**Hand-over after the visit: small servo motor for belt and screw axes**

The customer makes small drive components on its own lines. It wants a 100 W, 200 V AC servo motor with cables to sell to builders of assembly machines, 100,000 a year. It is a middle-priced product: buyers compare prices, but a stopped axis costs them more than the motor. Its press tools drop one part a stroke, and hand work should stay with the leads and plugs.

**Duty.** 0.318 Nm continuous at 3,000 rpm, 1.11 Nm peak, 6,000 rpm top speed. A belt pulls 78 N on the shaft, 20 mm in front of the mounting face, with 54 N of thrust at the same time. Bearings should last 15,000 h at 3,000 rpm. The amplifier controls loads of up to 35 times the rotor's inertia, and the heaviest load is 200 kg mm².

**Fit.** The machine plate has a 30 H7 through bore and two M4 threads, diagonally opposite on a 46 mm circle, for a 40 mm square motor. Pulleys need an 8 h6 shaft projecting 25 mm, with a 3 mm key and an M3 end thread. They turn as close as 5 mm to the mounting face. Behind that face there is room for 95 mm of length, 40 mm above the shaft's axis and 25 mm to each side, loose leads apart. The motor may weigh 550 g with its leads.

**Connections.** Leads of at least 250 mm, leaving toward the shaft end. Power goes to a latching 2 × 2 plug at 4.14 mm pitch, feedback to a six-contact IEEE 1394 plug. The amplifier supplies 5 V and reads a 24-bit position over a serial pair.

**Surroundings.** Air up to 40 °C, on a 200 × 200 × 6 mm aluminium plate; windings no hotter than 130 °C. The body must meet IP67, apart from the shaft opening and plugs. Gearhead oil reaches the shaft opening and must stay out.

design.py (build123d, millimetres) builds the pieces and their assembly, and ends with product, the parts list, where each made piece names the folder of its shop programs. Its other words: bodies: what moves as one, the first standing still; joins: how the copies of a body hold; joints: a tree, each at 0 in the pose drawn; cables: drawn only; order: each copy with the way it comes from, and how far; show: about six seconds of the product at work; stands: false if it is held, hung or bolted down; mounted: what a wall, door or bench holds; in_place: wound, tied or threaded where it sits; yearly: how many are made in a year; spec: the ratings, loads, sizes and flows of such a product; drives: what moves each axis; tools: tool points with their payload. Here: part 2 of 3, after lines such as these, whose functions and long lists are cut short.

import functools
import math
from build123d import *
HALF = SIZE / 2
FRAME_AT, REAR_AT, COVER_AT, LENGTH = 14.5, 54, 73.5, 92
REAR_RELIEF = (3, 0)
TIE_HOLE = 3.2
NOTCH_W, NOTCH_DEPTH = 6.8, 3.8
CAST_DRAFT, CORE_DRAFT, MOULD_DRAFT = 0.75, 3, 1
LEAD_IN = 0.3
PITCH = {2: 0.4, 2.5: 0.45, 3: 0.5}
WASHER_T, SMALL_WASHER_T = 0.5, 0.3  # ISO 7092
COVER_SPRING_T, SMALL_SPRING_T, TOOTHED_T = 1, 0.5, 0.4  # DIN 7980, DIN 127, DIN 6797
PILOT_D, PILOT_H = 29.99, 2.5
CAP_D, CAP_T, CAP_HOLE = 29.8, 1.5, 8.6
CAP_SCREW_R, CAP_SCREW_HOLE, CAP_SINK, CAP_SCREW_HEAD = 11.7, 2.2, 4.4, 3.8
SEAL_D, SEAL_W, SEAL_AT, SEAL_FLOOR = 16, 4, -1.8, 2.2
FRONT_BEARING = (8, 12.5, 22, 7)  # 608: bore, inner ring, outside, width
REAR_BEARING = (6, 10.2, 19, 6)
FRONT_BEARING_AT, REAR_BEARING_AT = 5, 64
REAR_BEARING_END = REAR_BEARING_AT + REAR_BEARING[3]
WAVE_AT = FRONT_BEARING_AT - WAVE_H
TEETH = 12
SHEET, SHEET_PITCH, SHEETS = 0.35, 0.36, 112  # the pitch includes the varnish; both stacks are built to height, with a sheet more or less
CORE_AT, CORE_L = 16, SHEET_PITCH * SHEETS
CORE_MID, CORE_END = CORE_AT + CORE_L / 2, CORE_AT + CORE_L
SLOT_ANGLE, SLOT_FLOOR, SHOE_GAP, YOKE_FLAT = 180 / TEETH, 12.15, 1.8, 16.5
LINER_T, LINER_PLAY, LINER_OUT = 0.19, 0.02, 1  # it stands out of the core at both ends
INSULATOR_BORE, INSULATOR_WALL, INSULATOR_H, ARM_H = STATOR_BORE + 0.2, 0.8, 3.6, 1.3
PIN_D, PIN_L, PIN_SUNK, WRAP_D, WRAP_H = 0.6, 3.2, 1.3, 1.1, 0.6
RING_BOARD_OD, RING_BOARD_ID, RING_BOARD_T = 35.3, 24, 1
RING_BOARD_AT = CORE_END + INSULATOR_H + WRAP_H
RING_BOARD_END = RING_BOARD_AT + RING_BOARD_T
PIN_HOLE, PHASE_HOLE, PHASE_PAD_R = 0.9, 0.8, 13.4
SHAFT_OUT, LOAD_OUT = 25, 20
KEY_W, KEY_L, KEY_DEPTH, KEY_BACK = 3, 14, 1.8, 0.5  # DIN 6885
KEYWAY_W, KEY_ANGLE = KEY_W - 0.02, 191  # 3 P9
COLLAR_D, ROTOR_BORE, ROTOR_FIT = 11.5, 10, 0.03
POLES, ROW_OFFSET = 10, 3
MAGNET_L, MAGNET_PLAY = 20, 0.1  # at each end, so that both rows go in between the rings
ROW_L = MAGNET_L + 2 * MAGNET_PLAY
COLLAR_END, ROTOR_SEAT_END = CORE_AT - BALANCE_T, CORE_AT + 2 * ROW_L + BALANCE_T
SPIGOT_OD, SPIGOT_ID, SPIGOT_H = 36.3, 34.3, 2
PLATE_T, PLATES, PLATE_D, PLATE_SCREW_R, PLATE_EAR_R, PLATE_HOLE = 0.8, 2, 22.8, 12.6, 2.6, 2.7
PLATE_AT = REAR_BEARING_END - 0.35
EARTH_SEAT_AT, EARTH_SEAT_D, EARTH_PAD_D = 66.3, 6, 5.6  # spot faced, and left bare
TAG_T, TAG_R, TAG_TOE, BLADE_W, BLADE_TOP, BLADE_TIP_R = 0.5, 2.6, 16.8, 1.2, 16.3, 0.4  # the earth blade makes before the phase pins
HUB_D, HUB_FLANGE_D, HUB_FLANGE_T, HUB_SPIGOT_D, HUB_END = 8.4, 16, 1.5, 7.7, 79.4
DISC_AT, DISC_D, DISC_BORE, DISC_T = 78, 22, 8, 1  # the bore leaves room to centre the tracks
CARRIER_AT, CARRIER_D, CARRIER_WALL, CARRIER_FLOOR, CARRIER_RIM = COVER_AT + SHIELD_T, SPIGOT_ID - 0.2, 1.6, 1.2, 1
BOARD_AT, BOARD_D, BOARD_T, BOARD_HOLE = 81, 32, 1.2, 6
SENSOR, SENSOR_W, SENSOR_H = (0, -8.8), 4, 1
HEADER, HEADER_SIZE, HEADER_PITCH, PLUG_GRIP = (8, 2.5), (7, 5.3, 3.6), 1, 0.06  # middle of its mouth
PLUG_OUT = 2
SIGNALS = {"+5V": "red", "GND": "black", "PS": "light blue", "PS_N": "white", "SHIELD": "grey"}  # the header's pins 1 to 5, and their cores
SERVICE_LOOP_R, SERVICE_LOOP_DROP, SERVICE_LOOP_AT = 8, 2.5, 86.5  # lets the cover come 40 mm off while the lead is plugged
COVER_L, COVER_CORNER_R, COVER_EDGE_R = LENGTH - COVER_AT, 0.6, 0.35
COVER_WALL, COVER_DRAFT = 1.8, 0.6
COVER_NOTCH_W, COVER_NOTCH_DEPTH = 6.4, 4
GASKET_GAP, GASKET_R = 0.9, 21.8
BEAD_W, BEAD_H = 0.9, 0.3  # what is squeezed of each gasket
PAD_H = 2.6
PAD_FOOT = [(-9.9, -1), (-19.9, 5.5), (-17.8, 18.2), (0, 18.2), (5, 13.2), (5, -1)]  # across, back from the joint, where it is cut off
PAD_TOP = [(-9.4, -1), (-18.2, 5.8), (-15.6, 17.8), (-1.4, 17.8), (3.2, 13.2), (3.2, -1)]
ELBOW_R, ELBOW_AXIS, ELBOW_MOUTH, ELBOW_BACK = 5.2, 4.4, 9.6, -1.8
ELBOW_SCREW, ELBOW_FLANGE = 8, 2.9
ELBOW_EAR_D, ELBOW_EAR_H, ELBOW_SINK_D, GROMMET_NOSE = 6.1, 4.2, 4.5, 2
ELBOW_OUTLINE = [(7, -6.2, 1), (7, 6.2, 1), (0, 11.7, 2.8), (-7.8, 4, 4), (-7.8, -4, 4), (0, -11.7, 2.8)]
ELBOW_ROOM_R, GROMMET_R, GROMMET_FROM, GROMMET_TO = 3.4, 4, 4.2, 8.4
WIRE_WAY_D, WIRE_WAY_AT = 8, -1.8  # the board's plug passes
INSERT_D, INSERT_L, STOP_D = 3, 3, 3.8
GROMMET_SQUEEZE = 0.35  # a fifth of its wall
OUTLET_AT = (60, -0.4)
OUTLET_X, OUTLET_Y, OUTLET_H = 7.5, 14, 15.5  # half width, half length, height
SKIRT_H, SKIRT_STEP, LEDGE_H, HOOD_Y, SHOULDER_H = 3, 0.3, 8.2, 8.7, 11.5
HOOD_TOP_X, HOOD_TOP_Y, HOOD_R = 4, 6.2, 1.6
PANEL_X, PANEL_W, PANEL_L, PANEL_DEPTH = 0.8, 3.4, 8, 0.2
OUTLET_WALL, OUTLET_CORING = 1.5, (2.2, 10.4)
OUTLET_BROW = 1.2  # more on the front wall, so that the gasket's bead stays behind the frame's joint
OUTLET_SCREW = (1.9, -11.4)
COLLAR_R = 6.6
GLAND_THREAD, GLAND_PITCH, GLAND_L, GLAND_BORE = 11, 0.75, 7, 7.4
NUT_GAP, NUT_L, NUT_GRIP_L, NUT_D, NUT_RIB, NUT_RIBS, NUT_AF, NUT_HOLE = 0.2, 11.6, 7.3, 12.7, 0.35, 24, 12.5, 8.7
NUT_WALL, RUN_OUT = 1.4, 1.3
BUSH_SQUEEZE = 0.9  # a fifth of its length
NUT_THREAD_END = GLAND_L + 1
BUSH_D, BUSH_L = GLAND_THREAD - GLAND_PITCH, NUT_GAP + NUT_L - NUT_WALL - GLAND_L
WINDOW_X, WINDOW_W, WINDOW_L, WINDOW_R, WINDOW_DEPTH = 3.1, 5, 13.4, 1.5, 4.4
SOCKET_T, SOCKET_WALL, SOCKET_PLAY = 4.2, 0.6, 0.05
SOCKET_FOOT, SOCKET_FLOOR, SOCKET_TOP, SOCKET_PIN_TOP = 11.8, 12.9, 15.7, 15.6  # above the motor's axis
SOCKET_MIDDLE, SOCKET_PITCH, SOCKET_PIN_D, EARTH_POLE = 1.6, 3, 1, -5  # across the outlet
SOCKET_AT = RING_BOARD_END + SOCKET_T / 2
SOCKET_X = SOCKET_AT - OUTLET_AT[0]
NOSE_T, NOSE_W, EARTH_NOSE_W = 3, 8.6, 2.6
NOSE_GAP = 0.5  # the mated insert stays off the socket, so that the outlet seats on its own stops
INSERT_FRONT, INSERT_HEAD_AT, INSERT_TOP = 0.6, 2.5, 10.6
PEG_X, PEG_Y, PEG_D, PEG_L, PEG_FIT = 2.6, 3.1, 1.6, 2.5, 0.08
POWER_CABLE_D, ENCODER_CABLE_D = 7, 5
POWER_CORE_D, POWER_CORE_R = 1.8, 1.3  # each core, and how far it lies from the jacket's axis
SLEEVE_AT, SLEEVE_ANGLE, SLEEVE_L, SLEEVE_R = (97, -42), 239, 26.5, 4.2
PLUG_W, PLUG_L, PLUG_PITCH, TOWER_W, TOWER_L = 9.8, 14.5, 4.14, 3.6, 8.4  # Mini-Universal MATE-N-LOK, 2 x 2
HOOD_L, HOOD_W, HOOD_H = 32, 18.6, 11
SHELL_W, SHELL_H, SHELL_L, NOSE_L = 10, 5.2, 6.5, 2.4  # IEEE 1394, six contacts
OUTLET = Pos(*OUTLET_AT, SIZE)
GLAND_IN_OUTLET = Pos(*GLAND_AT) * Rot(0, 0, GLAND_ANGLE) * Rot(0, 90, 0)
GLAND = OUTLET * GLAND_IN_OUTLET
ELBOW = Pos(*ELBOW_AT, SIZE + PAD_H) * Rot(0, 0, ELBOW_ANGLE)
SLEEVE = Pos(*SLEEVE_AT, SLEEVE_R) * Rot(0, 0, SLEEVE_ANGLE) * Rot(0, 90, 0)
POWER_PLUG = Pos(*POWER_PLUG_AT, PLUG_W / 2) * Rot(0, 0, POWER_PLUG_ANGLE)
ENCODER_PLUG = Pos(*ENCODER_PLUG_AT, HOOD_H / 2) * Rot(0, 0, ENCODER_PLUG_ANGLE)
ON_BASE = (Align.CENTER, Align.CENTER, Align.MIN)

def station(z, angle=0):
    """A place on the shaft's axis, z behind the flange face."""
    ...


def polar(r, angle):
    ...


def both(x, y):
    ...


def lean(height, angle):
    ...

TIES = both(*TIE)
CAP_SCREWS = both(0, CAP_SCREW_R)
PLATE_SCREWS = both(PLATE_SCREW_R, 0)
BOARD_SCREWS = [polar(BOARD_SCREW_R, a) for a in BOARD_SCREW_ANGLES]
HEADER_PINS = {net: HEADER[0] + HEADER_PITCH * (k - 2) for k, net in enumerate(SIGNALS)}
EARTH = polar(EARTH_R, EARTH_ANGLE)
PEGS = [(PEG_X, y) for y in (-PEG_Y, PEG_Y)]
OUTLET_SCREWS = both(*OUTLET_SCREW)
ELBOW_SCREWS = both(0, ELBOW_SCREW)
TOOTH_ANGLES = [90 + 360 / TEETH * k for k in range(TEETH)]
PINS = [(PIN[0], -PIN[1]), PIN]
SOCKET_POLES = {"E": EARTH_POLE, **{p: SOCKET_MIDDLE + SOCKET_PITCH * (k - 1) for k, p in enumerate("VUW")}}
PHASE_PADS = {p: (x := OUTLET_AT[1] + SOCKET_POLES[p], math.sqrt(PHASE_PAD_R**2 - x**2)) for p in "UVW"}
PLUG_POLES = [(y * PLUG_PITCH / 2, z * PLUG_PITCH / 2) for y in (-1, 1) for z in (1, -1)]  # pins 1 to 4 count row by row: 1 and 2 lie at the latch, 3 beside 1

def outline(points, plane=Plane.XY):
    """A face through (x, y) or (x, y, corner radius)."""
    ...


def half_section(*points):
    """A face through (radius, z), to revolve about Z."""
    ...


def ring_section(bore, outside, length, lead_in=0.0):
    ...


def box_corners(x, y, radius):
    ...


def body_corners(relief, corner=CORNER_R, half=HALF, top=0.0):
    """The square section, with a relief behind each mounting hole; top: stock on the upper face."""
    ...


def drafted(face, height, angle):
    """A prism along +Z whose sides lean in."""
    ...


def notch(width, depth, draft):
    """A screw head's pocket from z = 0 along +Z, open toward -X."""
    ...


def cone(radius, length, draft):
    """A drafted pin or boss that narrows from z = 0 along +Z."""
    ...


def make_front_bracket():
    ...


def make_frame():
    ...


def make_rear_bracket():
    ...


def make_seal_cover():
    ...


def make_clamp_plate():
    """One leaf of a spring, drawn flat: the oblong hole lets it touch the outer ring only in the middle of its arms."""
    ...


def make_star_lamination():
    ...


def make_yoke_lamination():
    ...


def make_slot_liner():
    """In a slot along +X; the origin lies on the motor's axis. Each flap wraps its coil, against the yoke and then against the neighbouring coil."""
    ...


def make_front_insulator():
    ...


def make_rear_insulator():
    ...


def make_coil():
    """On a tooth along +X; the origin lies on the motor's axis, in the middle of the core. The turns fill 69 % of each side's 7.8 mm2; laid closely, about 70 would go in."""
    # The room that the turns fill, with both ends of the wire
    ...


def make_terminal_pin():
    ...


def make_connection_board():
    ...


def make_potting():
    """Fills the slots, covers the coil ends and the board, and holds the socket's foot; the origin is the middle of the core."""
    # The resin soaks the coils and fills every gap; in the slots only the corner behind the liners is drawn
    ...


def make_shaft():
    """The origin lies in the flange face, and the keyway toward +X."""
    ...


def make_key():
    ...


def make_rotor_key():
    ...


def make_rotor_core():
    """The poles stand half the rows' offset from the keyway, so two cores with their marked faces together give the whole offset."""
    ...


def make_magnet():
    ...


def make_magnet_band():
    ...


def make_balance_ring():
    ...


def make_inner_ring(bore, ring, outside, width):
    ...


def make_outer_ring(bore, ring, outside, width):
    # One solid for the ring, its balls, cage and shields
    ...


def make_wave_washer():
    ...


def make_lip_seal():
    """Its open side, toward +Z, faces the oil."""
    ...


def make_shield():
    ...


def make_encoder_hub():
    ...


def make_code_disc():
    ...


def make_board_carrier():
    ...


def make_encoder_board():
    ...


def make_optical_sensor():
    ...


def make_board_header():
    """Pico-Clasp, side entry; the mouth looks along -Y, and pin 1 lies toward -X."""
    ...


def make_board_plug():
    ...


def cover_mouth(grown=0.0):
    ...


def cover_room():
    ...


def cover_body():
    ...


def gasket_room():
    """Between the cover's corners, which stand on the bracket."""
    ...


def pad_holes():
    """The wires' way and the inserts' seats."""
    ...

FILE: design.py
def make_encoder_cover():
    foot, top = Plane.XZ.offset(0.4 - HALF), Plane.XZ.offset(-HALF - PAD_H)
    with BuildPart() as cover:
        add(cover_body())
        fillet(cover.faces().sort_by(Axis.Z)[-1].edges(), COVER_EDGE_R)
        loft([outline([(x, z, 3) for x, z in points], plane) for points, plane in ((PAD_FOOT, foot), (PAD_TOP, top))], ruled=True)
        split(bisect_by=Plane.XY)
        add([cover_room(), gasket_room()], mode=Mode.SUBTRACT)
        with Locations(*[Pos(x, y, COVER_L) * Rot(180, 0, 180 * (x > 0)) for x, y in TIES]):
            add(notch(COVER_NOTCH_W, COVER_NOTCH_DEPTH, MOULD_DRAFT), mode=Mode.SUBTRACT)
        with Locations(*TIES):
            add(cone(TIE_HOLE / 2 + lean(COVER_L - COVER_NOTCH_DEPTH, COVER_DRAFT), COVER_L - COVER_NOTCH_DEPTH, COVER_DRAFT), mode=Mode.SUBTRACT)
        with Locations(*[(-y, -x) for x, y in TIES]):
            add(cone(1.6, COVER_L - 6, COVER_DRAFT), mode=Mode.SUBTRACT)  # cores the heavy corners
        add(pad_holes(), mode=Mode.SUBTRACT)
    return cover.part


def bead(enclosed):
    """A gasket's sealing bead, free, round the face that it encloses."""
    with BuildPart() as ridge:
        with BuildSketch(Plane.XY.offset(GASKET_GAP)):
            add(enclosed)
            offset(amount=BEAD_W)
        extrude(amount=BEAD_H, taper=30)
        extrude(Pos(0, 0, GASKET_GAP) * enclosed, BEAD_H, taper=-30, mode=Mode.SUBTRACT)
    return ridge.part


def make_cover_gasket():
    with BuildPart() as gasket:
        with BuildSketch():
            add(outline(body_corners(REAR_RELIEF, half=HALF - 0.3)))
            Circle(GASKET_R, mode=Mode.INTERSECT)
            Circle(SPIGOT_OD / 2, mode=Mode.SUBTRACT)
            with Locations(*TIES):
                Circle(TIE_HOLE / 2, mode=Mode.SUBTRACT)
        extrude(amount=GASKET_GAP)
        add(bead(cover_mouth(0.15)))
    return gasket.part


def arch(radius, foot=GASKET_GAP):
    """The elbow's section across its cable: a half round on drafted legs."""
    leg = radius + lean(ELBOW_AXIS - foot, MOULD_DRAFT)
    with BuildSketch(Plane.YZ) as face:
        with BuildLine():
            ThreePointArc((radius, ELBOW_AXIS), (0, ELBOW_AXIS + radius), (-radius, ELBOW_AXIS))
            Polyline((-radius, ELBOW_AXIS), (-leg, foot), (leg, foot), (radius, ELBOW_AXIS))
        make_face()
    return face.sketch


def tunnel(radius, start, end, domed=False, foot=GASKET_GAP):
    with BuildPart() as body:
        extrude(Pos(start, 0) * arch(radius, foot), end - start, dir=(1, 0, 0))
        if domed:
            revolve(Pos(start, 0) * split(arch(radius, foot), Plane.XZ, Keep.BOTTOM, mode=Mode.PRIVATE), Axis((start, 0, 0), (0, 0, 1)), 180)
    return body.part


def make_encoder_elbow():
    """The cable leaves along +X; z = 0 is the cover's pad."""
    with BuildPart() as elbow:
        add(tunnel(ELBOW_R, ELBOW_BACK, ELBOW_MOUTH, domed=True))
        fillet([e for e in elbow.faces().sort_by(Axis.X)[-1].edges() if e.center().Z > GASKET_GAP + 0.1], 0.6)
        add(drafted(outline(ELBOW_OUTLINE, Plane.XY.offset(GASKET_GAP)), ELBOW_FLANGE - GASKET_GAP, 3))
        with Locations(*[(x, y, GASKET_GAP) for x, y in ELBOW_SCREWS]):
            add(cone(ELBOW_EAR_D / 2, ELBOW_EAR_H - GASKET_GAP, MOULD_DRAFT))
        with Locations(*[Pos(x, y, ELBOW_EAR_H) * Rot(180, 0, 0) for x, y in ELBOW_SCREWS]):
            add(cone(ELBOW_SINK_D / 2 + 0.03, ELBOW_EAR_H - ELBOW_FLANGE, MOULD_DRAFT), mode=Mode.SUBTRACT)  # the heads lie sunk in the ears
        add(tunnel(ELBOW_ROOM_R, ELBOW_BACK, ELBOW_MOUTH, domed=True), mode=Mode.SUBTRACT)
        add(tunnel(GROMMET_R, GROMMET_FROM, GROMMET_TO), mode=Mode.SUBTRACT)
        with Locations(*ELBOW_SCREWS):
            Cylinder(STOP_D / 2, GASKET_GAP, align=ON_BASE)  # limits the gasket's squeeze
            Cylinder(CAP_SCREW_HOLE / 2, ELBOW_FLANGE, align=ON_BASE, mode=Mode.SUBTRACT)
    return elbow.part


def make_elbow_gasket():
    with BuildPart() as gasket:
        extrude(outline(ELBOW_OUTLINE), GASKET_GAP)
        with Locations((WIRE_WAY_AT, 0)):
            Hole(WIRE_WAY_D / 2)
        with BuildSketch():
            with Locations(*both(0, ELBOW_SCREW + 2)):
                SlotCenterToCenter(4, STOP_D + 0.1, rotation=90)
        extrude(amount=GASKET_GAP, mode=Mode.SUBTRACT)
        side, back, front = GROMMET_R + 0.3, WIRE_WAY_AT - WIRE_WAY_D / 2 - 0.3, GROMMET_FROM + 1
        add(bead(outline([(front, side, 0.6), (back, side, 4), (back, -side, 4), (front, -side, 0.6)])))
    return gasket.part


def make_encoder_grommet():
    """Drawn free: the elbow squeezes it onto the cable."""
    with BuildPart() as grommet:
        add(tunnel(GROMMET_R + GROMMET_SQUEEZE, GROMMET_FROM, GROMMET_TO))
        add(tunnel(ELBOW_ROOM_R, GROMMET_TO, ELBOW_MOUTH + GROMMET_NOSE))
        with Locations(Pos(0, 0, ELBOW_AXIS) * Rot(0, 90, 0)):
            Cylinder(ENCODER_CABLE_D / 2, 4 * ELBOW_MOUTH, mode=Mode.SUBTRACT)
    return grommet.part


# ---------------------------------------------------------------- power outlet


def outlet_corners(inset=0.0):
    x, y = OUTLET_X - inset, OUTLET_Y - inset
    return [(sx * a, sy * b, 2.5) for sx, sy, way in ((1, 1, 1), (-1, 1, -1), (-1, -1, 1), (1, -1, -1)) for a, b in [(x, y - lean(3, 60)), (x - 3, y)][::way]]


def hood(inset, foot, brow=0.0):
    """The outlet's roof, sloped at the back and at both ends."""
    x, y, top, knee = OUTLET_X - SKIRT_STEP - inset, HOOD_Y - inset, OUTLET_H - inset, SHOULDER_H - inset / 4
    levels = [(foot, brow - x, x, y), (knee, brow + 0.3 - x, x - 0.3, y - 0.3), (top, brow + 0.6 - x, HOOD_TOP_X - inset / 2, HOOD_TOP_Y - inset / 2)]  # height, front, back, half length
    with BuildPart() as body:
        loft([outline([(a, b, HOOD_R - inset / 2) for a, b in ((back, end), (front, end), (front, -end), (back, -end))], Plane.XY.offset(z)) for z, front, back, end in levels], ruled=True)
        fillet(body.faces().sort_by(Axis.Z)[-1].edges(), 1 - inset / 3)
    return body.part


def outlet_room():
    return hood(OUTLET_WALL, GASKET_GAP, OUTLET_BROW)


COLLAR_FLAT = Plane((OUTLET_SCREW[0] - 2.3, 0, LEDGE_H), z_dir=(-1, 0, -0.04))  # room for the screw


def gland_way():
    with BuildPart() as way:
        with Locations(GLAND_IN_OUTLET * Pos(0, 0, GLAND_L) * Rot(180, 0, 0)):
            add(cone(GLAND_BORE / 2 + 0.15, GLAND_L + 7.5, COVER_DRAFT))
        split(bisect_by=COLLAR_FLAT.offset(OUTLET_WALL))
    return way.part


def peg():
    with BuildPart() as pin:
        Cylinder(PEG_D / 2, PEG_L, align=ON_BASE)
        chamfer(pin.edges().sort_by(Axis.Z)[0], LEAD_IN)
    return pin.part


def make_power_outlet():
    """z = 0 is the rear bracket's top face."""
    with BuildPart() as collar:
        with Locations(GLAND_IN_OUTLET * Pos(0, 0, -13)):
            add(cone(COLLAR_R + lean(13, COVER_DRAFT), 13, COVER_DRAFT))
        split(bisect_by=COLLAR_FLAT)
    with BuildPart() as neck:
        Cylinder(GLAND_THREAD / 2, GLAND_L, align=ON_BASE)
        chamfer(neck.edges().sort_by(Axis.Z)[-1], GLAND_PITCH / 2)
    with BuildPart() as outlet:
        add(drafted(outline(outlet_corners(), Plane.XY.offset(GASKET_GAP)), SKIRT_H - GASKET_GAP, MOULD_DRAFT))
        add(drafted(outline(outlet_corners(SKIRT_STEP + 0.15), Plane.XY.offset(SKIRT_H)), LEDGE_H - SKIRT_H, 2))
        add([hood(0, SKIRT_H), collar.part])
        add(GLAND_IN_OUTLET * neck.part)
        add([outlet_room(), gland_way()], mode=Mode.SUBTRACT)
        with BuildSketch(Plane.XY.offset(OUTLET_H)):
            with Locations((PANEL_X, 0)):
                RectangleRounded(PANEL_W, PANEL_L, 0.3)
        extrude(amount=-PANEL_DEPTH, mode=Mode.SUBTRACT)
        with Locations(*[Pos(x, y, OUTLET_H - 1) * Rot(180, 0, 0) for x, y in PEGS]):
            add(cone(PEG_D / 2 + 0.3, OUTLET_H - 1 - INSERT_TOP, MOULD_DRAFT))
        with Locations(*[(x, y, INSERT_TOP - PEG_L) for x, y in PEGS]):
            add(peg())  # the insert is pressed onto these
        with Locations(*OUTLET_SCREWS):
            Cylinder(STOP_D / 2, GASKET_GAP, align=ON_BASE)  # limits the gasket's squeeze
            add(cone(CAP_SCREW_HOLE / 2 + lean(LEDGE_H, COVER_DRAFT), LEDGE_H, COVER_DRAFT), mode=Mode.SUBTRACT)
        for (x, y), depth in zip(both(*OUTLET_CORING), (LEDGE_H - OUTLET_WALL, SKIRT_H + 1)):
            with Locations((x, y)):
                add(cone(1.4, depth, MOULD_DRAFT), mode=Mode.SUBTRACT)  # cores the ledges
    return outlet.part


def make_outlet_gasket():
    with BuildPart() as gasket:
        extrude(outline(outlet_corners(0.1)), GASKET_GAP)
        with BuildSketch():
            with Locations((WINDOW_X, 0)):
                RectangleRounded(WINDOW_W, WINDOW_L, WINDOW_R)
            with Locations(*OUTLET_SCREWS):
                Circle(STOP_D / 2 + 0.05)
        extrude(amount=GASKET_GAP, mode=Mode.SUBTRACT)
        back, side = OUTLET_X - SKIRT_STEP - OUTLET_WALL + 0.3, HOOD_Y - OUTLET_WALL + 0.3
        add(bead(outline([(back, side, 1), (OUTLET_BROW - back, side, 1), (OUTLET_BROW - back, -side, 1), (back, -side, 1)])))
    return gasket.part


def make_gland_nut():
    hex_l, major = NUT_L - NUT_GRIP_L, GLAND_THREAD / 2
    slope = lean(NUT_GRIP_L, COVER_DRAFT)
    with BuildPart() as nut:
        with BuildSketch(Plane.XY.offset(NUT_GRIP_L)):
            RegularPolygon(NUT_AF / 2, 6, major_radius=False, rotation=30)
        extrude(amount=hex_l, taper=MOULD_DRAFT)
        revolve(half_section((0, NUT_GRIP_L), (NUT_D / 2 + NUT_RIB, NUT_GRIP_L), (NUT_D / 2 + NUT_RIB - 0.1, NUT_L - 0.6), (NUT_AF / 2 - 0.3, NUT_L), (0, NUT_L)), Axis.Z, mode=Mode.INTERSECT)
        with BuildSketch(Plane.XY.offset(NUT_GRIP_L)):
            Circle(NUT_D / 2 + slope)
            with PolarLocations(NUT_D / 2, NUT_RIBS):
                Rectangle(2 * NUT_RIB + 2 * slope, 1)
        extrude(amount=-NUT_GRIP_L, taper=COVER_DRAFT)
        revolve(half_section((0, 0), (major + 0.08, 0), (major + 0.05, RUN_OUT), (major, RUN_OUT), (major, NUT_THREAD_END), (BUSH_D / 2, NUT_THREAD_END),
                             (BUSH_D / 2 - 0.04, NUT_L - NUT_WALL), (NUT_HOLE / 2, NUT_L - NUT_WALL), (NUT_HOLE / 2 - 0.03, NUT_L), (0, NUT_L)), Axis.Z, mode=Mode.SUBTRACT)
    return nut.part


def make_gland_bush():
    """Drawn free: the nut squeezes it onto the cable."""
    bore, nose, start, shoulder = POWER_CABLE_D / 2, NUT_HOLE / 2 - 0.04, -BUSH_SQUEEZE / 2, BUSH_L + BUSH_SQUEEZE / 2
    with BuildPart() as bush:
        revolve(half_section((bore, start), (BUSH_D / 2 - 0.1, start), (BUSH_D / 2 - 0.1, shoulder), (nose, shoulder), (nose, BUSH_L + NUT_WALL), (bore, BUSH_L + NUT_WALL)), Axis.Z)
    return bush.part


def socket_body():
    with BuildPart() as body:
        with Locations((OUTLET_AT[1] + SOCKET_MIDDLE, SOCKET_FOOT)):
            Box(NOSE_W + 2 * (SOCKET_PLAY + SOCKET_WALL), SOCKET_TOP - SOCKET_FOOT, SOCKET_T, align=(Align.CENTER, Align.MIN, Align.MIN))
    return body.part


def make_power_socket():
    """The origin lies on the motor's axis, in the board's rear face. The shroud and the insert's nose leave 4 mm of creepage from the pins to the bracket."""
    # Its three pins and their tails are metal; one solid
    floor = Plane((OUTLET_AT[1], SOCKET_FLOOR, SOCKET_T / 2), x_dir=(1, 0, 0), z_dir=(0, 1, 0))
    with BuildPart() as socket:
        add(socket_body())
        with BuildSketch(floor):
            with Locations((SOCKET_MIDDLE, 0)):
                Rectangle(NOSE_W + 2 * SOCKET_PLAY, NOSE_T + 2 * SOCKET_PLAY)
        extrude(amount=SOCKET_TOP - SOCKET_FLOOR, mode=Mode.SUBTRACT)
        with BuildSketch(floor):
            with Locations(*[(SOCKET_POLES[p], 0) for p in PHASE_PADS]):
                Circle(SOCKET_PIN_D / 2)
        extrude(amount=SOCKET_PIN_TOP - SOCKET_FLOOR)
        with BuildSketch():
            with Locations(*PHASE_PADS.values()):
                Circle(PHASE_HOLE / 2 - 0.05)
        extrude(amount=-RING_BOARD_T)
    return socket.part


def make_power_insert():
    """z = 0 is the rear bracket's top face. One nose enters the socket's shroud, and one takes the earth blade beside it."""
    # Its four crimped spring contacts lie inside; one solid
    tip, fork, back = SOCKET_FLOOR + NOSE_GAP - HALF, SOCKET_TOP + NOSE_GAP - HALF, SOCKET_X + NOSE_T / 2
    left, right = EARTH_POLE - EARTH_NOSE_W / 2, SOCKET_MIDDLE + NOSE_W / 2
    with BuildPart() as insert:
        with Locations((SOCKET_X, SOCKET_MIDDLE, tip)):
            Box(NOSE_T, NOSE_W, fork - tip, align=ON_BASE)
        with BuildSketch(Plane.XY.offset(tip + 0.1)):
            with Locations((SOCKET_X, EARTH_POLE)):
                RectangleRounded(NOSE_T, EARTH_NOSE_W, 0.5)  # clears the window's round corner
        extrude(amount=fork - tip - 0.1)
        chamfer([e for e in insert.edges() if e.center().Z < tip + 0.2], LEAD_IN)
        for front, foot in ((back - NOSE_T, fork), (INSERT_FRONT, INSERT_HEAD_AT)):
            extrude(outline([(x, y, 0.5) for x, y in ((front, left), (back, left), (back, right), (front, right))], Plane.XY.offset(foot)), INSERT_TOP - foot)
        with Locations(*[(SOCKET_X, SOCKET_POLES[p], tip) for p in PHASE_PADS]):
            Cylinder(SOCKET_PIN_D / 2, SOCKET_PIN_TOP - SOCKET_FLOOR, align=ON_BASE, mode=Mode.SUBTRACT)
        with Locations((SOCKET_X, EARTH_POLE, tip)):
            Box(TAG_T, BLADE_W, BLADE_TOP - SOCKET_FLOOR, align=ON_BASE, mode=Mode.SUBTRACT)
        with Locations(*[(x, y, INSERT_TOP) for x, y in PEGS]):
            Cylinder((PEG_D - PEG_FIT) / 2, 2 * PEG_L + 1, mode=Mode.SUBTRACT)
    return insert.part


TAG_AT = EARTH_SEAT_AT - TOOTHED_T - TAG_T
BLADE_X, BLADE_ROOT, BLADE_Z = OUTLET_AT[1] + EARTH_POLE - EARTH[0], SOCKET_FLOOR - EARTH[1], SOCKET_AT - TAG_AT  # from the earth screw


def tag_corners(end, tip=()):
    """The flat tag, its blade's strip ending at y = end. Tightening the screw turns the toe against the bracket's wall, which sets the blade."""
    left, right, arm, toe = BLADE_X - BLADE_W / 2, BLADE_X + BLADE_W / 2, BLADE_ROOT + 2 * TAG_T, TAG_TOE - EARTH[1]
    return [(TAG_R, -TAG_R, 2.4), (TAG_R, arm, 0.5), (left, arm, 0.5), (left, end, *tip), (right, end, *tip), (right, toe, 0.6), (1.8, toe - 1.7, 3), (-TAG_R, 1.1, 2.4), (-TAG_R, -TAG_R, 2.4)]


def make_earth_tag():
    """The origin lies under the screw's head. The blade is folded forward and up into the row of the socket's pins; the fold lets it give along the axis."""
    t, top, low = TAG_T, BLADE_TOP - EARTH[1], BLADE_ROOT - 2 * TAG_T
    near, far = BLADE_Z + t / 2, BLADE_Z - t / 2
    fold = [(BLADE_ROOT + 0.1, t), (low, t, 2 * t), (low, far, 2 * t), (top, far), (top, near), (low + t, near, t), (low + t, 0, t), (BLADE_ROOT + 0.1, 0)]
    with BuildPart() as tag:
        extrude(outline(fold, Plane.YZ.offset(BLADE_X)), BLADE_W / 2, both=True)
        fillet(tag.edges().filter_by(Axis.Z).group_by(Axis.Y)[-1], BLADE_TIP_R)
        extrude(outline(tag_corners(BLADE_ROOT)), t)
        Hole(PLATE_HOLE / 2)
    return tag.part


# ---------------------------------------------------------------- plugs


def make_sleeve():
    """Shrunk over the jacket's end and down onto the four wires."""
    jacket, r, end = POWER_CABLE_D / 2, SLEEVE_R, SLEEVE_L
    with BuildPart() as sleeve:
        revolve(half_section((jacket, 0), (jacket + 0.4, 0), (jacket + 0.4, 4, 8), (r, 7, 8), (r, end - 5.5, 2), (2.6, end - 3, 2), (2.6, end), (2.2, end), (2.2, end - 4),
                             (jacket, end - 6.5)), Axis.Z)
    return sleeve.part


def make_power_plug():
    """The origin is the middle of the body's front face; the wires enter from +X, and the latch lies toward -Y."""
    half = PLUG_W / 2
    with BuildPart() as plug:
        Box(PLUG_L, PLUG_W, PLUG_W, align=(Align.MIN, Align.CENTER, Align.CENTER))
        fillet(plug.edges().filter_by(Axis.X), 0.4)
        extrude(outline([(PLUG_L - 2.2, half), (PLUG_L - 1, half + 0.9), (PLUG_L, half + 0.9), (PLUG_L, half - 1), (PLUG_L - 2.2, half - 1)]), half, both=True)
        for z in (half - 1.2, -half):  # ribs that guard the latch
            extrude(outline([(2.5, 1 - half), (2.5, -half - 1.4), (PLUG_L - 2.2, -half - 1.4), (PLUG_L - 1, -half - 2.4), (PLUG_L, -half - 2.4), (PLUG_L, 1 - half)], Plane.XY.offset(z)), 1.2)
        extrude(outline([(-5.8, -5.4), (-5.8, -6.2), (-3.2, -7.5, 2), (2, -7.5, 5), (7.4, -8.2), (7.7, -9), (8.7, -9.1), (8.9, -8.6), (9.8, -9.5), (10.8, -9.5), (10.8, -7.6), (3.6, -6.4),
                         (3.6, 1 - half), (1.6, 1 - half), (1.6, -6.2), (-2.4, -6.2), (-2.4, -5), (-4.4, -5)]), 2, both=True)  # latch
        with BuildSketch(Plane.YZ):
            for k, pole in enumerate(PLUG_POLES):
                with Locations(pole):
                    RectangleRounded(TOWER_W, TOWER_W, 1.2 if k in (0, 2) else 0.3)  # keyed
        extrude(amount=-TOWER_L)
        with BuildSketch(Plane.YZ.offset(-TOWER_L)):
            with Locations(*PLUG_POLES):
                Circle(1.3)
        extrude(amount=TOWER_L + PLUG_L, mode=Mode.SUBTRACT)
    return plug.part


CONTACT_FROM, CONTACT_TO = 2.5 - TOWER_L, PLUG_L - 3


def make_power_contact():
    length = CONTACT_TO - CONTACT_FROM
    with BuildPart() as contact:
        revolve(half_section((0.7, 0), (1, 0), (1, 7), (1.3, 8), (1.3, 10), (0.9, 11), (0.9, length), (0, length), (0, 7), (0.7, 7)), Axis.Z)
    return contact.part


def shell_section(x, inset=0.0):
    w, h, cut = SHELL_W / 2 - inset, SHELL_H / 2 - inset, 1.6 - inset / 2
    return outline([(w, h, 0.3), (cut - w, h), (-w, h - cut), (-w, cut - h), (cut - w, -h), (w, -h, 0.3)], Plane.YZ.offset(x))


BUTTON_FROM, BUTTON_TO, BUTTON_H, WAIST = 18.4, 24.4, 6.6, 6
SHELL_BACK = 12


def make_encoder_plug_hood():
    """The origin is the middle of the front face; the cable enters from +X."""
    half, top = HOOD_W / 2, HOOD_H / 2
    side = [(0, half - 1.1), (5.2, half - 1.1), (5.2, half), (7.6, half), (7.6, half - 1.2), (9.2, half - 1.2), (9.2, half), (15, half), (17.5, WAIST), (BUTTON_TO + 0.4, WAIST),
            (BUTTON_TO + 0.4, WAIST + 0.6), (27.2, WAIST + 0.6), (27.2, WAIST - 0.6), (28.6, WAIST - 0.6), (28.6, WAIST + 0.6), (HOOD_L - 0.6, WAIST + 0.6), (HOOD_L, WAIST)]
    with BuildPart() as hood_:
        extrude(outline(side + [(x, -y) for x, y in side[::-1]]), top, both=True)
        extrude(outline([(0, 1.8 - top), (1.2, -top), (HOOD_L, -top, 0.6), (HOOD_L, top, 0.6), (1.2, top), (0, top - 1.8)], Plane.XZ.offset(-HOOD_W)), 2 * HOOD_W, mode=Mode.INTERSECT)
        extrude(outline(box_corners(half, top, 1.2), Plane.YZ), HOOD_L, mode=Mode.INTERSECT)
        with Locations(*both(0, half - 1.2)):
            with Locations((1.2, 0)):
                Box(8, 2.4, 5)  # guards of the latch hooks
            with Locations((-2, 0)):
                Box(4, 1, 3.2, mode=Mode.SUBTRACT)
        with Locations(*[((BUTTON_FROM + BUTTON_TO) / 2, y, z) for y in (-WAIST, WAIST) for z in (-BUTTON_H / 2 - 0.3, BUTTON_H / 2 + 0.3)]):
            Box(BUTTON_TO - BUTTON_FROM + 0.8, 1.6, 0.6, mode=Mode.SUBTRACT)  # slits beside the buttons
        with Locations((8.8, 0, top), (8.8, 0, -top)):
            Box(6.3, 13.2, 0.4, mode=Mode.SUBTRACT)
        extrude(shell_section(0), SHELL_BACK, mode=Mode.SUBTRACT)
        with Locations(Pos(SHELL_BACK, 0) * Rot(0, 90, 0)):
            Cylinder(ENCODER_CABLE_D / 2, HOOD_L, align=ON_BASE, mode=Mode.SUBTRACT)
    return hood_.part

def make_encoder_plug_button():
    with BuildPart() as button:
        extrude(outline([(BUTTON_FROM, WAIST), (BUTTON_TO, WAIST), (BUTTON_TO, WAIST + 2.5), (BUTTON_TO - 0.8, WAIST + 2.5), (BUTTON_FROM, WAIST + 0.9)]), BUTTON_H / 2, both=True)
        with Locations(*[(BUTTON_FROM + 0.8 + k, WAIST + 1.25 + 0.3 * k) for k in range(5)]):
            Cylinder(0.3, BUTTON_H, mode=Mode.SUBTRACT)
    return button.part


def shell_tabs():
    """They hold the insert's nose."""
    with BuildPart() as tabs:
        with Locations(*[(-SHELL_L, y, side * (SHELL_H - 0.35) / 2) for y in (-2.6, 2.6) for side in (1, -1)]):
            Box(NOSE_L - 0.7, 1.3, 0.35, align=(Align.MAX, Align.CENTER, Align.CENTER))
    return tabs.part


def make_encoder_plug_shell():
    with BuildPart() as shell:
        extrude(shell_section(-SHELL_L), SHELL_L + SHELL_BACK)
        Box(1.2, 6.4, SHELL_H + 0.7, align=(Align.MAX, Align.CENTER, Align.CENTER))  # stops
        extrude(shell_section(-SHELL_L, 0.35), SHELL_L + SHELL_BACK, mode=Mode.SUBTRACT)
        add(shell_tabs())
        with Locations((-3.2, 0, SHELL_H / 2), (-3.2, 0, -SHELL_H / 2)):
            Cylinder(0.7, 0.4, mode=Mode.SUBTRACT)  # detent dimples
    return shell.part


TONGUE_W, TONGUE_H, CONTACT_PITCH = 7, 2.6, 2  # IEEE 1394


def make_encoder_plug_insert():
    with BuildPart() as insert:
        extrude(shell_section(-SHELL_L - NOSE_L), NOSE_L)
        chamfer(insert.faces().sort_by(Axis.X)[0].edges(), 0.25)
        extrude(shell_section(-SHELL_L, 0.35), SHELL_L + SHELL_BACK)
        add(shell_tabs(), mode=Mode.SUBTRACT)
        with Locations((-SHELL_L - NOSE_L, 0.2)):
            Box(7, TONGUE_W, TONGUE_H, align=(Align.MIN, Align.CENTER, Align.CENTER), mode=Mode.SUBTRACT)
    return insert.part


def make_encoder_plug_contact():
    with BuildPart() as contact:
        extrude(outline([(0, 0), (6, 0), (6, 0.25), (2.2, 0.25), (1, 0.7, 0.5), (0, 0.25)], Plane.XZ), 0.4, both=True)
    return contact.part


# ---------------------------------------------------------------- screws


def shank(d, length):
    c = 0.6 * PITCH[d] * 1.2
    return [(d / 2, c - length), (d / 2 - c, -length), (0, -length)]


def cross_recess(d):
    with BuildPart() as recess:
        for turn in (0, 90):
            extrude(Rot(0, 0, turn) * outline([(-0.55 * d, 0), (0.55 * d, 0), (0.15 * d, -0.55 * d), (-0.15 * d, -0.55 * d)], Plane.XZ), 0.11 * d, both=True)
    return recess.part


def make_pan_screw(d, length):
    head, high = {2: (4, 1.6), 2.5: (5, 2.1), 3: (5.6, 2.4)}[d]
    with BuildPart() as screw:
        revolve(half_section((0, high), (0.3 * head, high), (head / 2, 0.45 * high), (head / 2, 0), (d / 2, 0), *shank(d, length)), Axis.Z)
        with Locations((0, 0, high)):
            add(cross_recess(d), mode=Mode.SUBTRACT)
    return screw.part


def make_cap_screw(d, length):
    head, key = {2.5: (4.5, 2), 3: (5.5, 2.5)}[d]
    with BuildPart() as screw:
        revolve(half_section((0, d), (head / 2 - 0.1 * d, d), (head / 2, 0.9 * d), (head / 2, 0), (d / 2, 0), *shank(d, length)), Axis.Z)
        with BuildSketch(Plane.XY.offset(d)):
            RegularPolygon(key / 2, 6, major_radius=False)
        extrude(amount=-0.55 * d, mode=Mode.SUBTRACT)
    return screw.part


def make_countersunk_screw(d, length):
    with BuildPart() as screw:
        revolve(half_section((0, 0), (CAP_SCREW_HEAD / 2, 0), (d / 2, (d - CAP_SCREW_HEAD) / 2), *shank(d, length)), Axis.Z)
        add(cross_recess(d), mode=Mode.SUBTRACT)
    return screw.part


def make_ring(bore, outside, length):
    with BuildPart() as ring:
        revolve(ring_section(bore, outside, length), Axis.Z)
    return ring.part


def make_spring_washer(bore, outside, thickness):
    """Pressed flat."""
    with BuildPart() as washer:
        revolve(ring_section(bore, outside, thickness), Axis.Z)
        with Locations(Pos(outside / 2, 0, thickness / 2) * Rot(30, 0, 0)):
            Box(outside / 2, 0.2, 4 * thickness, mode=Mode.SUBTRACT)
    return washer.part


def make_toothed_washer(bore, outside, thickness):
    """Pressed flat."""
    with BuildPart() as washer:
        revolve(ring_section(bore, outside, thickness), Axis.Z)
        with PolarLocations(outside / 2, 6):
            Box(1.4, 1, thickness, align=ON_BASE, mode=Mode.SUBTRACT)
    return washer.part


def make_threaded_insert():
    with BuildPart() as insert:
        revolve(half_section((1, 0), (INSERT_D / 2, 0), (INSERT_D / 2, -INSERT_L), (1, -INSERT_L)), Axis.Z)
    return insert.part


FLIP = Rot(180, 0, 0)
MAGNET_ANGLES = [KEY_ANGLE + (row - 0.5) * ROW_OFFSET + 360 / POLES * k for row in (0, 1) for k in range(POLES)]
TAG = station(TAG_AT) * Pos(*EARTH)
ON_BOARD = station(BOARD_AT + BOARD_T)

if __name__ == "__main__":
    star, yoke, liner, coil, pin = make_star_lamination(), make_yoke_lamination(), make_slot_liner(), make_coil(), make_terminal_pin()
    rotor_core, magnet, balance_ring, clamp_plate = make_rotor_core(), make_magnet(), make_balance_ring(), make_clamp_plate()
    tie_screw, tie_washer, cap_screw, cover_screw = make_cap_screw(3, 60), make_ring(3.2, 6, WASHER_T), make_countersunk_screw(2, 5), make_pan_screw(3, 20)
    plate_screw, long_screw, elbow_screw = make_pan_screw(2.5, 6), make_pan_screw(2, 12), make_pan_screw(2, 6)
    small_washer, insert = make_ring(2.2, 4.5, SMALL_WASHER_T), make_threaded_insert()
    cover_spring, small_spring = make_spring_washer(3.1, 5.6, COVER_SPRING_T), make_spring_washer(2.1, 4.4, SMALL_SPRING_T)
    power_contact, button, encoder_contact = make_power_contact(), make_encoder_plug_button(), make_encoder_plug_contact()
    assembly = Compound(children=[
        station(0) * make_front_bracket(),  # Front bracket-1
        station(FRAME_AT) * make_frame(),  # Frame-1
        station(REAR_AT) * make_rear_bracket(),  # Rear bracket-1
        station(COVER_AT) * make_encoder_cover(),  # Encoder cover-1
        station(-PILOT_H - CAP_T) * make_seal_cover(),  # Seal cover-1
        *[station((CAP_SINK - CAP_SCREW_HEAD) / 2 - PILOT_H - CAP_T) * Pos(*p) * FLIP * cap_screw for p in CAP_SCREWS],  # Seal cover screw
        *[station(NOTCH_DEPTH - WASHER_T) * Pos(*p) * tie_washer for p in TIES],  # Tie washer
        *[station(NOTCH_DEPTH - WASHER_T) * Pos(*p) * FLIP * tie_screw for p in TIES],  # Tie screw
        *[station(LENGTH - COVER_NOTCH_DEPTH) * Pos(*p) * cover_spring for p in TIES],  # Cover spring washer
        *[station(LENGTH - COVER_NOTCH_DEPTH + COVER_SPRING_T) * Pos(*p) * cover_screw for p in TIES],  # Cover screw
        station(SEAL_FLOOR) * FLIP * make_lip_seal(),  # Lip seal-1
        station(WAVE_AT) * make_wave_washer(),  # Wave washer-1
        station(FRONT_BEARING_AT) * make_outer_ring(*FRONT_BEARING),  # Front bearing outer ring-1
        station(FRONT_BEARING_AT) * make_inner_ring(*FRONT_BEARING),  # Front bearing inner ring-1
        station(REAR_BEARING_AT) * make_outer_ring(*REAR_BEARING),  # Rear bearing outer ring-1
        station(REAR_BEARING_AT) * make_inner_ring(*REAR_BEARING),  # Rear bearing inner ring-1
        *[station(PLATE_AT + PLATE_T * k) * clamp_plate for k in range(PLATES)],  # Clamp plate
        *[station(PLATE_AT + PLATE_T * PLATES) * Pos(*p) * plate_screw for p in PLATE_SCREWS],  # Plate screw
        *[station(CORE_AT + SHEET_PITCH * k) * star for k in range(SHEETS)],  # Star lamination
        *[station(CORE_AT + SHEET_PITCH * k) * yoke for k in range(SHEETS)],  # Yoke lamination
        *[station(CORE_AT - LINER_OUT, a + SLOT_ANGLE) * liner for a in TOOTH_ANGLES],  # Slot liner
        station(CORE_AT) * FLIP * make_front_insulator(),  # Front insulator-1
        station(CORE_END) * make_rear_insulator(),  # Rear insulator-1
        *[station(CORE_MID, a) * coil for a in TOOTH_ANGLES],  # Coil
        *[station(CORE_END + INSULATOR_H - PIN_SUNK, a) * Pos(*p) * pin for a in TOOTH_ANGLES for p in PINS],  # Terminal pin
        station(RING_BOARD_AT) * make_connection_board(),  # Connection board-1
        station(CORE_MID) * make_potting(),  # Potting-1
        station(0, KEY_ANGLE) * make_shaft(),  # Shaft-1
        station(KEY_BACK - SHAFT_OUT, KEY_ANGLE) * Pos(FRONT_BEARING[0] / 2 - KEY_DEPTH, 0) * make_key(),  # Key-1
        station(CORE_AT + ROW_L, KEY_ANGLE) * Pos(ROTOR_BORE / 2 - KEY_DEPTH, 0) * make_rotor_key(),  # Rotor key-1
        station(CORE_AT, KEY_ANGLE) * rotor_core,  # Rotor core-1
        station(CORE_AT + 2 * ROW_L, KEY_ANGLE) * FLIP * rotor_core,  # Rotor core-2
        *[station(CORE_AT + MAGNET_PLAY + k // POLES * ROW_L, a) * magnet for k, a in enumerate(MAGNET_ANGLES)],  # Magnet
        station(CORE_AT) * make_magnet_band(),  # Magnet band-1
        *[station(z, KEY_ANGLE) * balance_ring for z in (COLLAR_END, CORE_AT + 2 * ROW_L)],  # Balance ring
        station(REAR_BEARING_END) * make_encoder_hub(),  # Encoder hub-1
        station(DISC_AT) * make_code_disc(),  # Code disc-1
        station(HUB_END) * make_cap_screw(2.5, 8),  # Hub screw-1
        station(COVER_AT) * make_shield(),  # Magnetic shield-1
        station(CARRIER_AT) * make_board_carrier(),  # Board carrier-1
        station(BOARD_AT) * make_encoder_board(),  # Encoder board-1
        station(BOARD_AT - SENSOR_H) * Pos(*SENSOR) * make_optical_sensor(),  # Optical sensor-1
        ON_BOARD * Pos(*HEADER) * make_board_header(),  # Board header-1
        ON_BOARD * Pos(*HEADER) * make_board_plug(),  # Board plug-1
        *[ON_BOARD * Pos(*p) * small_spring for p in BOARD_SCREWS],  # Board spring washer
        *[ON_BOARD * Pos(*p, SMALL_SPRING_T) * long_screw for p in BOARD_SCREWS],  # Board screw
        station(COVER_AT) * make_cover_gasket(),  # Cover gasket-1
        *[ELBOW * Pos(*p) * insert for p in ELBOW_SCREWS],  # Threaded insert
        ELBOW * make_elbow_gasket(),  # Elbow gasket-1
        ELBOW * make_encoder_grommet(),  # Encoder grommet-1
        ELBOW * make_encoder_elbow(),  # Encoder elbow-1
        *[ELBOW * Pos(*p, ELBOW_FLANGE) * small_spring for p in ELBOW_SCREWS],  # Elbow spring washer
        *[ELBOW * Pos(*p, ELBOW_FLANGE + SMALL_SPRING_T) * elbow_screw for p in ELBOW_SCREWS],  # Elbow screw
        TAG * make_earth_tag(),  # Earth tag-1
        TAG * Pos(0, 0, TAG_T) * make_toothed_washer(2.7, 5.5, TOOTHED_T),  # Earth washer-1
        TAG * FLIP * make_pan_screw(2.5, 5),  # Earth screw-1
        OUTLET * make_outlet_gasket(),  # Outlet gasket-1
        station(RING_BOARD_END) * make_power_socket(),  # Power socket-1
        OUTLET * make_power_insert(),  # Power insert-1
        OUTLET * make_power_outlet(),  # Power outlet-1
        *[OUTLET * Pos(*p, LEDGE_H) * small_washer for p in OUTLET_SCREWS],  # Outlet washer
        *[OUTLET * Pos(*p, LEDGE_H + SMALL_WASHER_T) * small_spring for p in OUTLET_SCREWS],  # Outlet spring washer
        *[OUTLET * Pos(*p, LEDGE_H + SMALL_WASHER_T + SMALL_SPRING_T) * long_screw for p in OUTLET_SCREWS],  # Outlet screw
        GLAND * Pos(0, 0, GLAND_L) * make_gland_bush(),  # Gland bush-1
        GLAND * Pos(0, 0, NUT_GAP) * make_gland_nut(),  # Gland nut-1
        SLEEVE * make_sleeve(),  # Shrink sleeve-1
        POWER_PLUG * make_power_plug(),  # Power plug-1
        *[POWER_PLUG * Pos(CONTACT_FROM, *p) * Rot(0, 90, 0) * power_contact for p in PLUG_POLES],  # Power contact
        ENCODER_PLUG * make_encoder_plug_hood(),  # Encoder plug hood-1
        *[ENCODER_PLUG * Rot(a, 0, 0) * button for a in (0, 180)],  # Encoder plug button
        ENCODER_PLUG * make_encoder_plug_shell(),  # Encoder plug shell-1
        ENCODER_PLUG * make_encoder_plug_insert(),  # Encoder plug insert-1
        *[ENCODER_PLUG * Rot(a, 0, 0) * Pos(1 - SHELL_L - NOSE_L, CONTACT_PITCH * k, -TONGUE_H / 2) * encoder_contact for a in (0, 180) for k in (-1, 0, 1)],  # Encoder plug contact
    ])


def named(piece, count=1):
    return [f"{piece}-{k + 1}" for k in range(count)]


def spot(place, *at):
    return list((place * Pos(*at)).position)


def way(place, *along):
    return list(((place * Pos(*along)).position - place.position).normalized())


def via(place, at, along):
    return ["stator", spot(place, *at), way(place, *along)]


def lead(d, finish, *points):
    """A cable through fixed points (with their direction) and free ones, where it runs from the point before toward the point after."""
    at = [Vector(p[1] if p[0] == "stator" else p) for p in points]
    flowing = lambda k: ["stator", list(at[k]), list(((at[k] - at[k - 1]).normalized() + (at[k + 1] - at[k]).normalized()).normalized())]
    return {"d": d, "finish": finish, "through": [p if p[0] == "stator" else flowing(k) for k, p in enumerate(points)]}


def made(folder, material, finish, **more):
    return {"folder": folder, "material": material, "finish": finish, **more}


def unit(name, material, finish, grams, **more):
    return {"bought": name, "material": material, "finish": finish, "grams": grams, **more}


def thread(male, d, start, end, pitch=None):
    return {"male": male, "d": d, "pitch": pitch or PITCH[d], "from": start, "to": end}


def put(copies, side=None, travel=0):
    step = {"put": [copies] if isinstance(copies, str) else copies}
    return {**step, "from": side, "travel": travel} if side else step


def stack(name, copies):
    return {"group": name, "steps": [put(copies[0]), *[put(c, BEHIND, 2) for c in copies[1:]]]}


AHEAD, BEHIND, ABOVE, BELOW = [-1, 0, 0], [1, 0, 0], [0, 0, 1], [0, 0, -1]
STARS, YOKES, MAGNETS = named("Star lamination", SHEETS), named("Yoke lamination", SHEETS), named("Magnet", 2 * POLES)
LINERS, COILS, TERMINALS = named("Slot liner", TEETH), named("Coil", TEETH), named("Terminal pin", 2 * TEETH)
ENCODER_PLUG_PARTS = ["Encoder plug hood-1", *named("Encoder plug button", 2), "Encoder plug shell-1", "Encoder plug insert-1", *named("Encoder plug contact", 6)]
LOCKED = [(["Hub screw-1"], "Shaft-1"), (named("Seal cover screw", 2), "Front bracket-1"), ([*named("Tie screw", 2), *named("Plate screw", 2)], "Rear bracket-1")]
MOULDED, BLACK, BLACK_PAINT, RUBBER = "PBT-GF30 V0", "#1b1b1d plastic", "#141416 paint", "black rubber"
POWER_PLUG_NAME = "plug 4-pole, Mini-Universal MATE-N-LOK, with crimp contacts, 600 V 9 A"
ENCODER_PLUG_NAME = "plug 6-pole, IEEE 1394 type, shielded, with latching hood, 0.5 A"
WIRE_COLOURS = {"U": "#d3222f plastic", "V": "#f0eef0 plastic", "W": "#1d5ba6 plastic", "E": "#157a5c plastic"}
POWER_LOOP = [(29, -19.2, 50.5), (17, -14, 53), (7.5, 1, 54), (9.3, 21.6, 49), (17.3, 41.4, 45), (40.4, 54, 36.2), (67.6, 54.8, 24), (89.4, 46, 12), (105, 23, 4.5),
              (109.7, -6.4, 3.8), (103.4, -29.5, 4)]
ENCODER_LOOP = [(61.3, -21, 45.3), (42.9, -23.2, 43.5), (23.9, -15.4, 42.8), (9.2, 9.5, 43), (8.5, 26, 41.3), (21.6, 47, 33.2), (47, 55.3, 21.8), (73.4, 49.7, 11.4), (94.5, 24, 3),
                (97.4, -15, 2.8), (86.3, -33, 4), (72, -44, 5.3)]
WIRE_BEND = Pos(75.5, -71, 4.6) * Rot(0, 0, 195) * Rot(0, 90, 0)
WIRE_SPREAD = {"U": (-0.3, 1), "V": (1, 2.5), "W": (1.4, 0.2), "E": (-0.1, -2.7)}  # down and outward, in the bend
JACKET_END, ELBOW_JACKET_END = 3.5, 3  # where the cores leave the jackets
# Each core in the outlet: its angle in the jacket, two points on its way through the gland's throat, and its height and slant at the insert
CORE_WAYS = {"E": (45, (-6.7, -9.3, 6.8), (-4, -7.1, 6), 5.6, 0.4), "V": (135, (-6.6, -10.7, 9.3), (-4.7, -9.1, 9), 8.7, 0.8),
             "U": (315, (-8.5, -8.4, 7.7), (-4.9, -5.9, 7.8), 7.2, 0.8), "W": (225, (-6.3, -8.4, 10.2), (-4.7, -6.8, 10.2), 9.5, 0.8)}


def power_cores():
    """From the jacket's end to the insert, and from the sleeve to the plug."""
    cores = []
    for pole, (angle, *throat, high, slant) in CORE_WAYS.items():
        cores.append(lead(POWER_CORE_D, WIRE_COLOURS[pole], via(GLAND, (*polar(POWER_CORE_R, angle), JACKET_END), (0, 0, -1)), *[spot(OUTLET, *p) for p in throat],
                          via(OUTLET, (INSERT_FRONT, SOCKET_POLES[pole], high), (1, slant, 0))))
    for k, (pole, (y, z)) in enumerate(zip("UVWE", PLUG_POLES)):
        bunched = polar(POWER_CORE_R, 180 - 90 * k)
        cores.append(lead(POWER_CORE_D, WIRE_COLOURS[pole], via(SLEEVE, (*bunched, SLEEVE_L - 6), (0, 0, 1)), via(SLEEVE, (*bunched, SLEEVE_L), (0, 0, 1)),
                          via(WIRE_BEND, (*WIRE_SPREAD[pole], 0), (0, 0, 1)), via(POWER_PLUG, (PLUG_L, y, z), (-1, 0, 0)), via(POWER_PLUG, (CONTACT_TO, y, z), (-1, 0, 0))))
    return cores


def encoder_cores():
    """From the jacket's end down through the cover, and side by side round the service loop to their pins of the board's plug."""
    cores, loop = [], station(SERVICE_LOOP_AT) * Pos(0, -SERVICE_LOOP_DROP)
    for net, colour in SIGNALS.items():
        across = 0.85 * (HEADER_PINS[net] - HEADER[0])
        r = SERVICE_LOOP_R + across
        cores.append(lead(0.7, f"{colour} plastic", via(ELBOW, (ELBOW_JACKET_END, across, ELBOW_AXIS), (-1, 0, 0)), via(ELBOW, (WIRE_WAY_AT, across, 0), (0, 0, -1)),
                          via(ELBOW, (WIRE_WAY_AT, across, -PAD_H - COVER_WALL), (0, 0, -1)), via(loop, (-r, 0, 0), (0, -1, 0)), via(loop, (0, -r, 0), (1, 0, 0)),
                          via(ON_BOARD, (HEADER_PINS[net], HEADER[1] - PLUG_OUT, HEADER_SIZE[2] / 2), (0, 1, 0))))
    return cores


product = {
    "name": "AC servo motor 100 W, 40 mm flange, with encoder and leads",
    "yearly": 100000,
    "pieces": {
        "Front bracket": made("front_bracket", "aluminium A380", "aluminium", inside=BLACK_PAINT),  # bright as its turned faces, though its flanks are painted
        "Frame": made("frame", "aluminium 6063-T6", BLACK_PAINT),
        "Rear bracket": made("rear_bracket", "aluminium A380", BLACK_PAINT),
        "Seal cover": made("seal_cover", "aluminium 6061-T6", "aluminium"),
        "Clamp plate": made("clamp_plate", "stainless spring steel 301", "stainless steel", flexible=True),
        "Star lamination": made("star_lamination", "electrical steel M270-35A", "steel"),
        "Yoke lamination": made("yoke_lamination", "electrical steel M270-35A", "steel"),
        "Front insulator": made("front_insulator", MOULDED, "#e6dfc8 plastic"),
        "Rear insulator": made("rear_insulator", MOULDED, "#e6dfc8 plastic"),
        "Earth tag": made("earth_tag", "brass C260", "tinned"),
        "Connection board": made("connection_board", "FR4", "green plastic"),
        "Shaft": made("shaft", "steel C45", "bright steel"),
        "Rotor core": made("rotor_core", "sintered steel", "steel"),
        "Balance ring": made("balance_ring", "aluminium 6061-T6", "aluminium"),
        "Magnetic shield": made("magnetic_shield", "steel DC01", "zinc steel"),
        "Encoder hub": made("encoder_hub", "aluminium 6061-T6", "aluminium"),
        "Board carrier": made("board_carrier", MOULDED, BLACK),
        "Encoder board": made("encoder_board", "FR4", "green plastic"),
        "Encoder cover": made("encoder_cover", MOULDED, BLACK),
        "Cover gasket": made("cover_gasket", "rubber NBR", RUBBER),
        "Encoder elbow": made("encoder_elbow", MOULDED, BLACK),
        "Elbow gasket": made("elbow_gasket", "rubber NBR", RUBBER),
        "Encoder grommet": made("encoder_grommet", "rubber NBR", RUBBER),
        "Power outlet": made("power_outlet", MOULDED, "#262629 plastic", threads=[thread(True, GLAND_THREAD, spot(GLAND_IN_OUTLET, 0, 0, RUN_OUT), spot(GLAND_IN_OUTLET, 0, 0, GLAND_L), GLAND_PITCH)]),
        "Outlet gasket": made("outlet_gasket", "rubber NBR", RUBBER),
        "Gland nut": made("gland_nut", MOULDED, "#262629 plastic", threads=[thread(False, GLAND_THREAD, [0, 0, RUN_OUT], [0, 0, NUT_THREAD_END], GLAND_PITCH)]),
        "Gland bush": made("gland_bush", "rubber NBR", RUBBER),
        "Coil": unit("enamelled copper winding wire 0.28, grade 2 (0.329 over all), class 155, 63 turns, 1.75 ohm", "copper", "copper", 3.45),
        # The stator line's inserter cuts and creases it from the reel, as the winder lays the wire
        "Slot liner": unit("slot insulation 0.19, polyester film faced with aramid paper, class F, slit to 42.3", "PET", "#e6dfc8 plastic", 0.25, flexible=True),
        "Terminal pin": unit("terminal pin 0.6 x 3.2, tinned", "phosphor bronze", "tinned", 0.01),
        "Potting": unit("epoxy potting resin, class F", "epoxy", "clear", 5),
        "Magnet": unit("magnet segment NdFeB N48SH, R9 x 2.1 x 20, crowned", "NdFeB", "nickel", 1.72),
        "Magnet band": unit("glass-fibre banding tape, resin impregnated", "glass fibre", "clear", 0.8),
        "Code disc": unit("code disc 22 x 8 x 1, chromed glass, 1024 lines with index and 10-pole tracks", "glass", "chrome", 0.8),
        "Optical sensor": unit("reflective optical encoder chip with LED, 3.3 V 30 mA", "epoxy", "black plastic", 0.04),
        "Board header": unit("socket Pico-Clasp, 5-pole, side entry, keyed, 50 V 1 A, 105 C", "PA6", "#e6dfc8 plastic", 0.15),
        "Board plug": unit("plug Pico-Clasp, 5-pole, keyed, 50 V 1 A, 105 C", "PA6", "white plastic", 0.1),
        "Power socket": unit("motor socket 3-pole, shrouded, right-angle, for a circuit board, 250 V 5 A", "PBT", BLACK, 0.25),
        "Power insert": unit("motor plug insert 3-pole and earth, right-angle, keyed, 250 V 5 A", "PBT", "grey plastic", 1.2),
        "Lip seal": unit("rotary shaft seal 8 x 16 x 4, type A, nbr", "rubber", RUBBER, 1.2),
        "Wave washer": unit("wave spring washer for bearing 608, 21.6 x 17.8 x 0.3, 30 N", "spring steel", "bright steel", 0.277, flexible=True),
        "Key": unit("square-ended parallel key DIN6885 B 3 x 3 x 14, steel C45", "steel C45", "bright steel", 0.98),
        "Rotor key": unit("round-ended parallel key DIN6885 A 3 x 3 x 25, steel C45", "steel C45", "bright steel", 1.7),
        "Front bearing outer ring": {"bought": "BEARING 608"},
        "Front bearing inner ring": {"bought": "BEARING 608"},
        "Rear bearing outer ring": {"bought": "BEARING 626"},
        "Rear bearing inner ring": {"bought": "BEARING 626"},
        "Tie screw": {"bought": "ISO4762 M3x60", "finish": "blackened steel"},
        "Tie washer": unit("small washer ISO 7092, 3.2 x 6 x 0.5", "steel", "zinc steel", 0.08),
        "Seal cover screw": unit("countersunk cross-recess screw ISO 7046, M2 x 5", "steel", "zinc steel", 0.15, threads=[thread(True, 2, [0, 0, -0.9], [0, 0, -5])]),
        "Cover screw": {"bought": "ISO7045 M3x20", "finish": "blackened steel"},
        "Plate screw": {"bought": "ISO7045 M2.5x6"},
        "Earth screw": {"bought": "ISO7045 M2.5x5"},
        "Earth washer": unit("toothed lock washer M2.5, DIN 6797 A, 2.7 x 5.5 x 0.4", "steel", "zinc steel", 0.04),
        "Hub screw": {"bought": "ISO4762 M2.5x8"},
        "Board screw": {"bought": "ISO7045 M2x12"},
        "Elbow screw": {"bought": "ISO7045 M2x6", "finish": "blackened steel"},
        "Outlet screw": {"bought": "ISO7045 M2x12", "finish": "blackened steel"},
        "Outlet washer": unit("small washer ISO 7092, 2.2 x 4.5 x 0.3", "steel", "steel", 0.03),
        "Cover spring washer": unit("spring lock washer M3, DIN 7980, square section, 3.1 x 5.6 x 1", "steel", "blackened steel", 0.1),
        **{f"{place} spring washer": unit("spring lock washer M2, DIN 127 B, 2.1 x 4.4 x 0.5", "steel", "blackened steel", 0.04) for place in ("Board", "Elbow", "Outlet")},
        "Threaded insert": {"bought": "INSERT M2x3"},
        "Shrink sleeve": unit("heat-shrink sleeve 12/4, adhesive lined", "polyolefin rubber", RUBBER, 0.6),
        "Power plug": unit(POWER_PLUG_NAME, "PA6", "#f1ece4 plastic", 1.7),
        "Power contact": unit(POWER_PLUG_NAME, "brass, tinned", "tinned", 0.2),
        "Encoder plug hood": unit(ENCODER_PLUG_NAME, "PBT", "#87888c plastic", 4),
        "Encoder plug button": unit(ENCODER_PLUG_NAME, "PBT", "#7c7d81 plastic", 0.1),
        "Encoder plug shell": unit(ENCODER_PLUG_NAME, "steel", "nickel", 1.4),
        "Encoder plug insert": unit(ENCODER_PLUG_NAME, "PBT", BLACK, 1),
        "Encoder plug contact": unit(ENCODER_PLUG_NAME, "phosphor bronze", "gold", 0.012),
    },
    "bodies": {
        "stator": ["Front bracket-1"],
        "rotor": ["Shaft-1", "Key-1", "Rotor key-1", *named("Rotor core", 2), *MAGNETS, "Magnet band-1", *named("Balance ring", 2), "Front bearing inner ring-1", "Rear bearing inner ring-1",
                  "Encoder hub-1", "Code disc-1", "Hub screw-1"],
    },
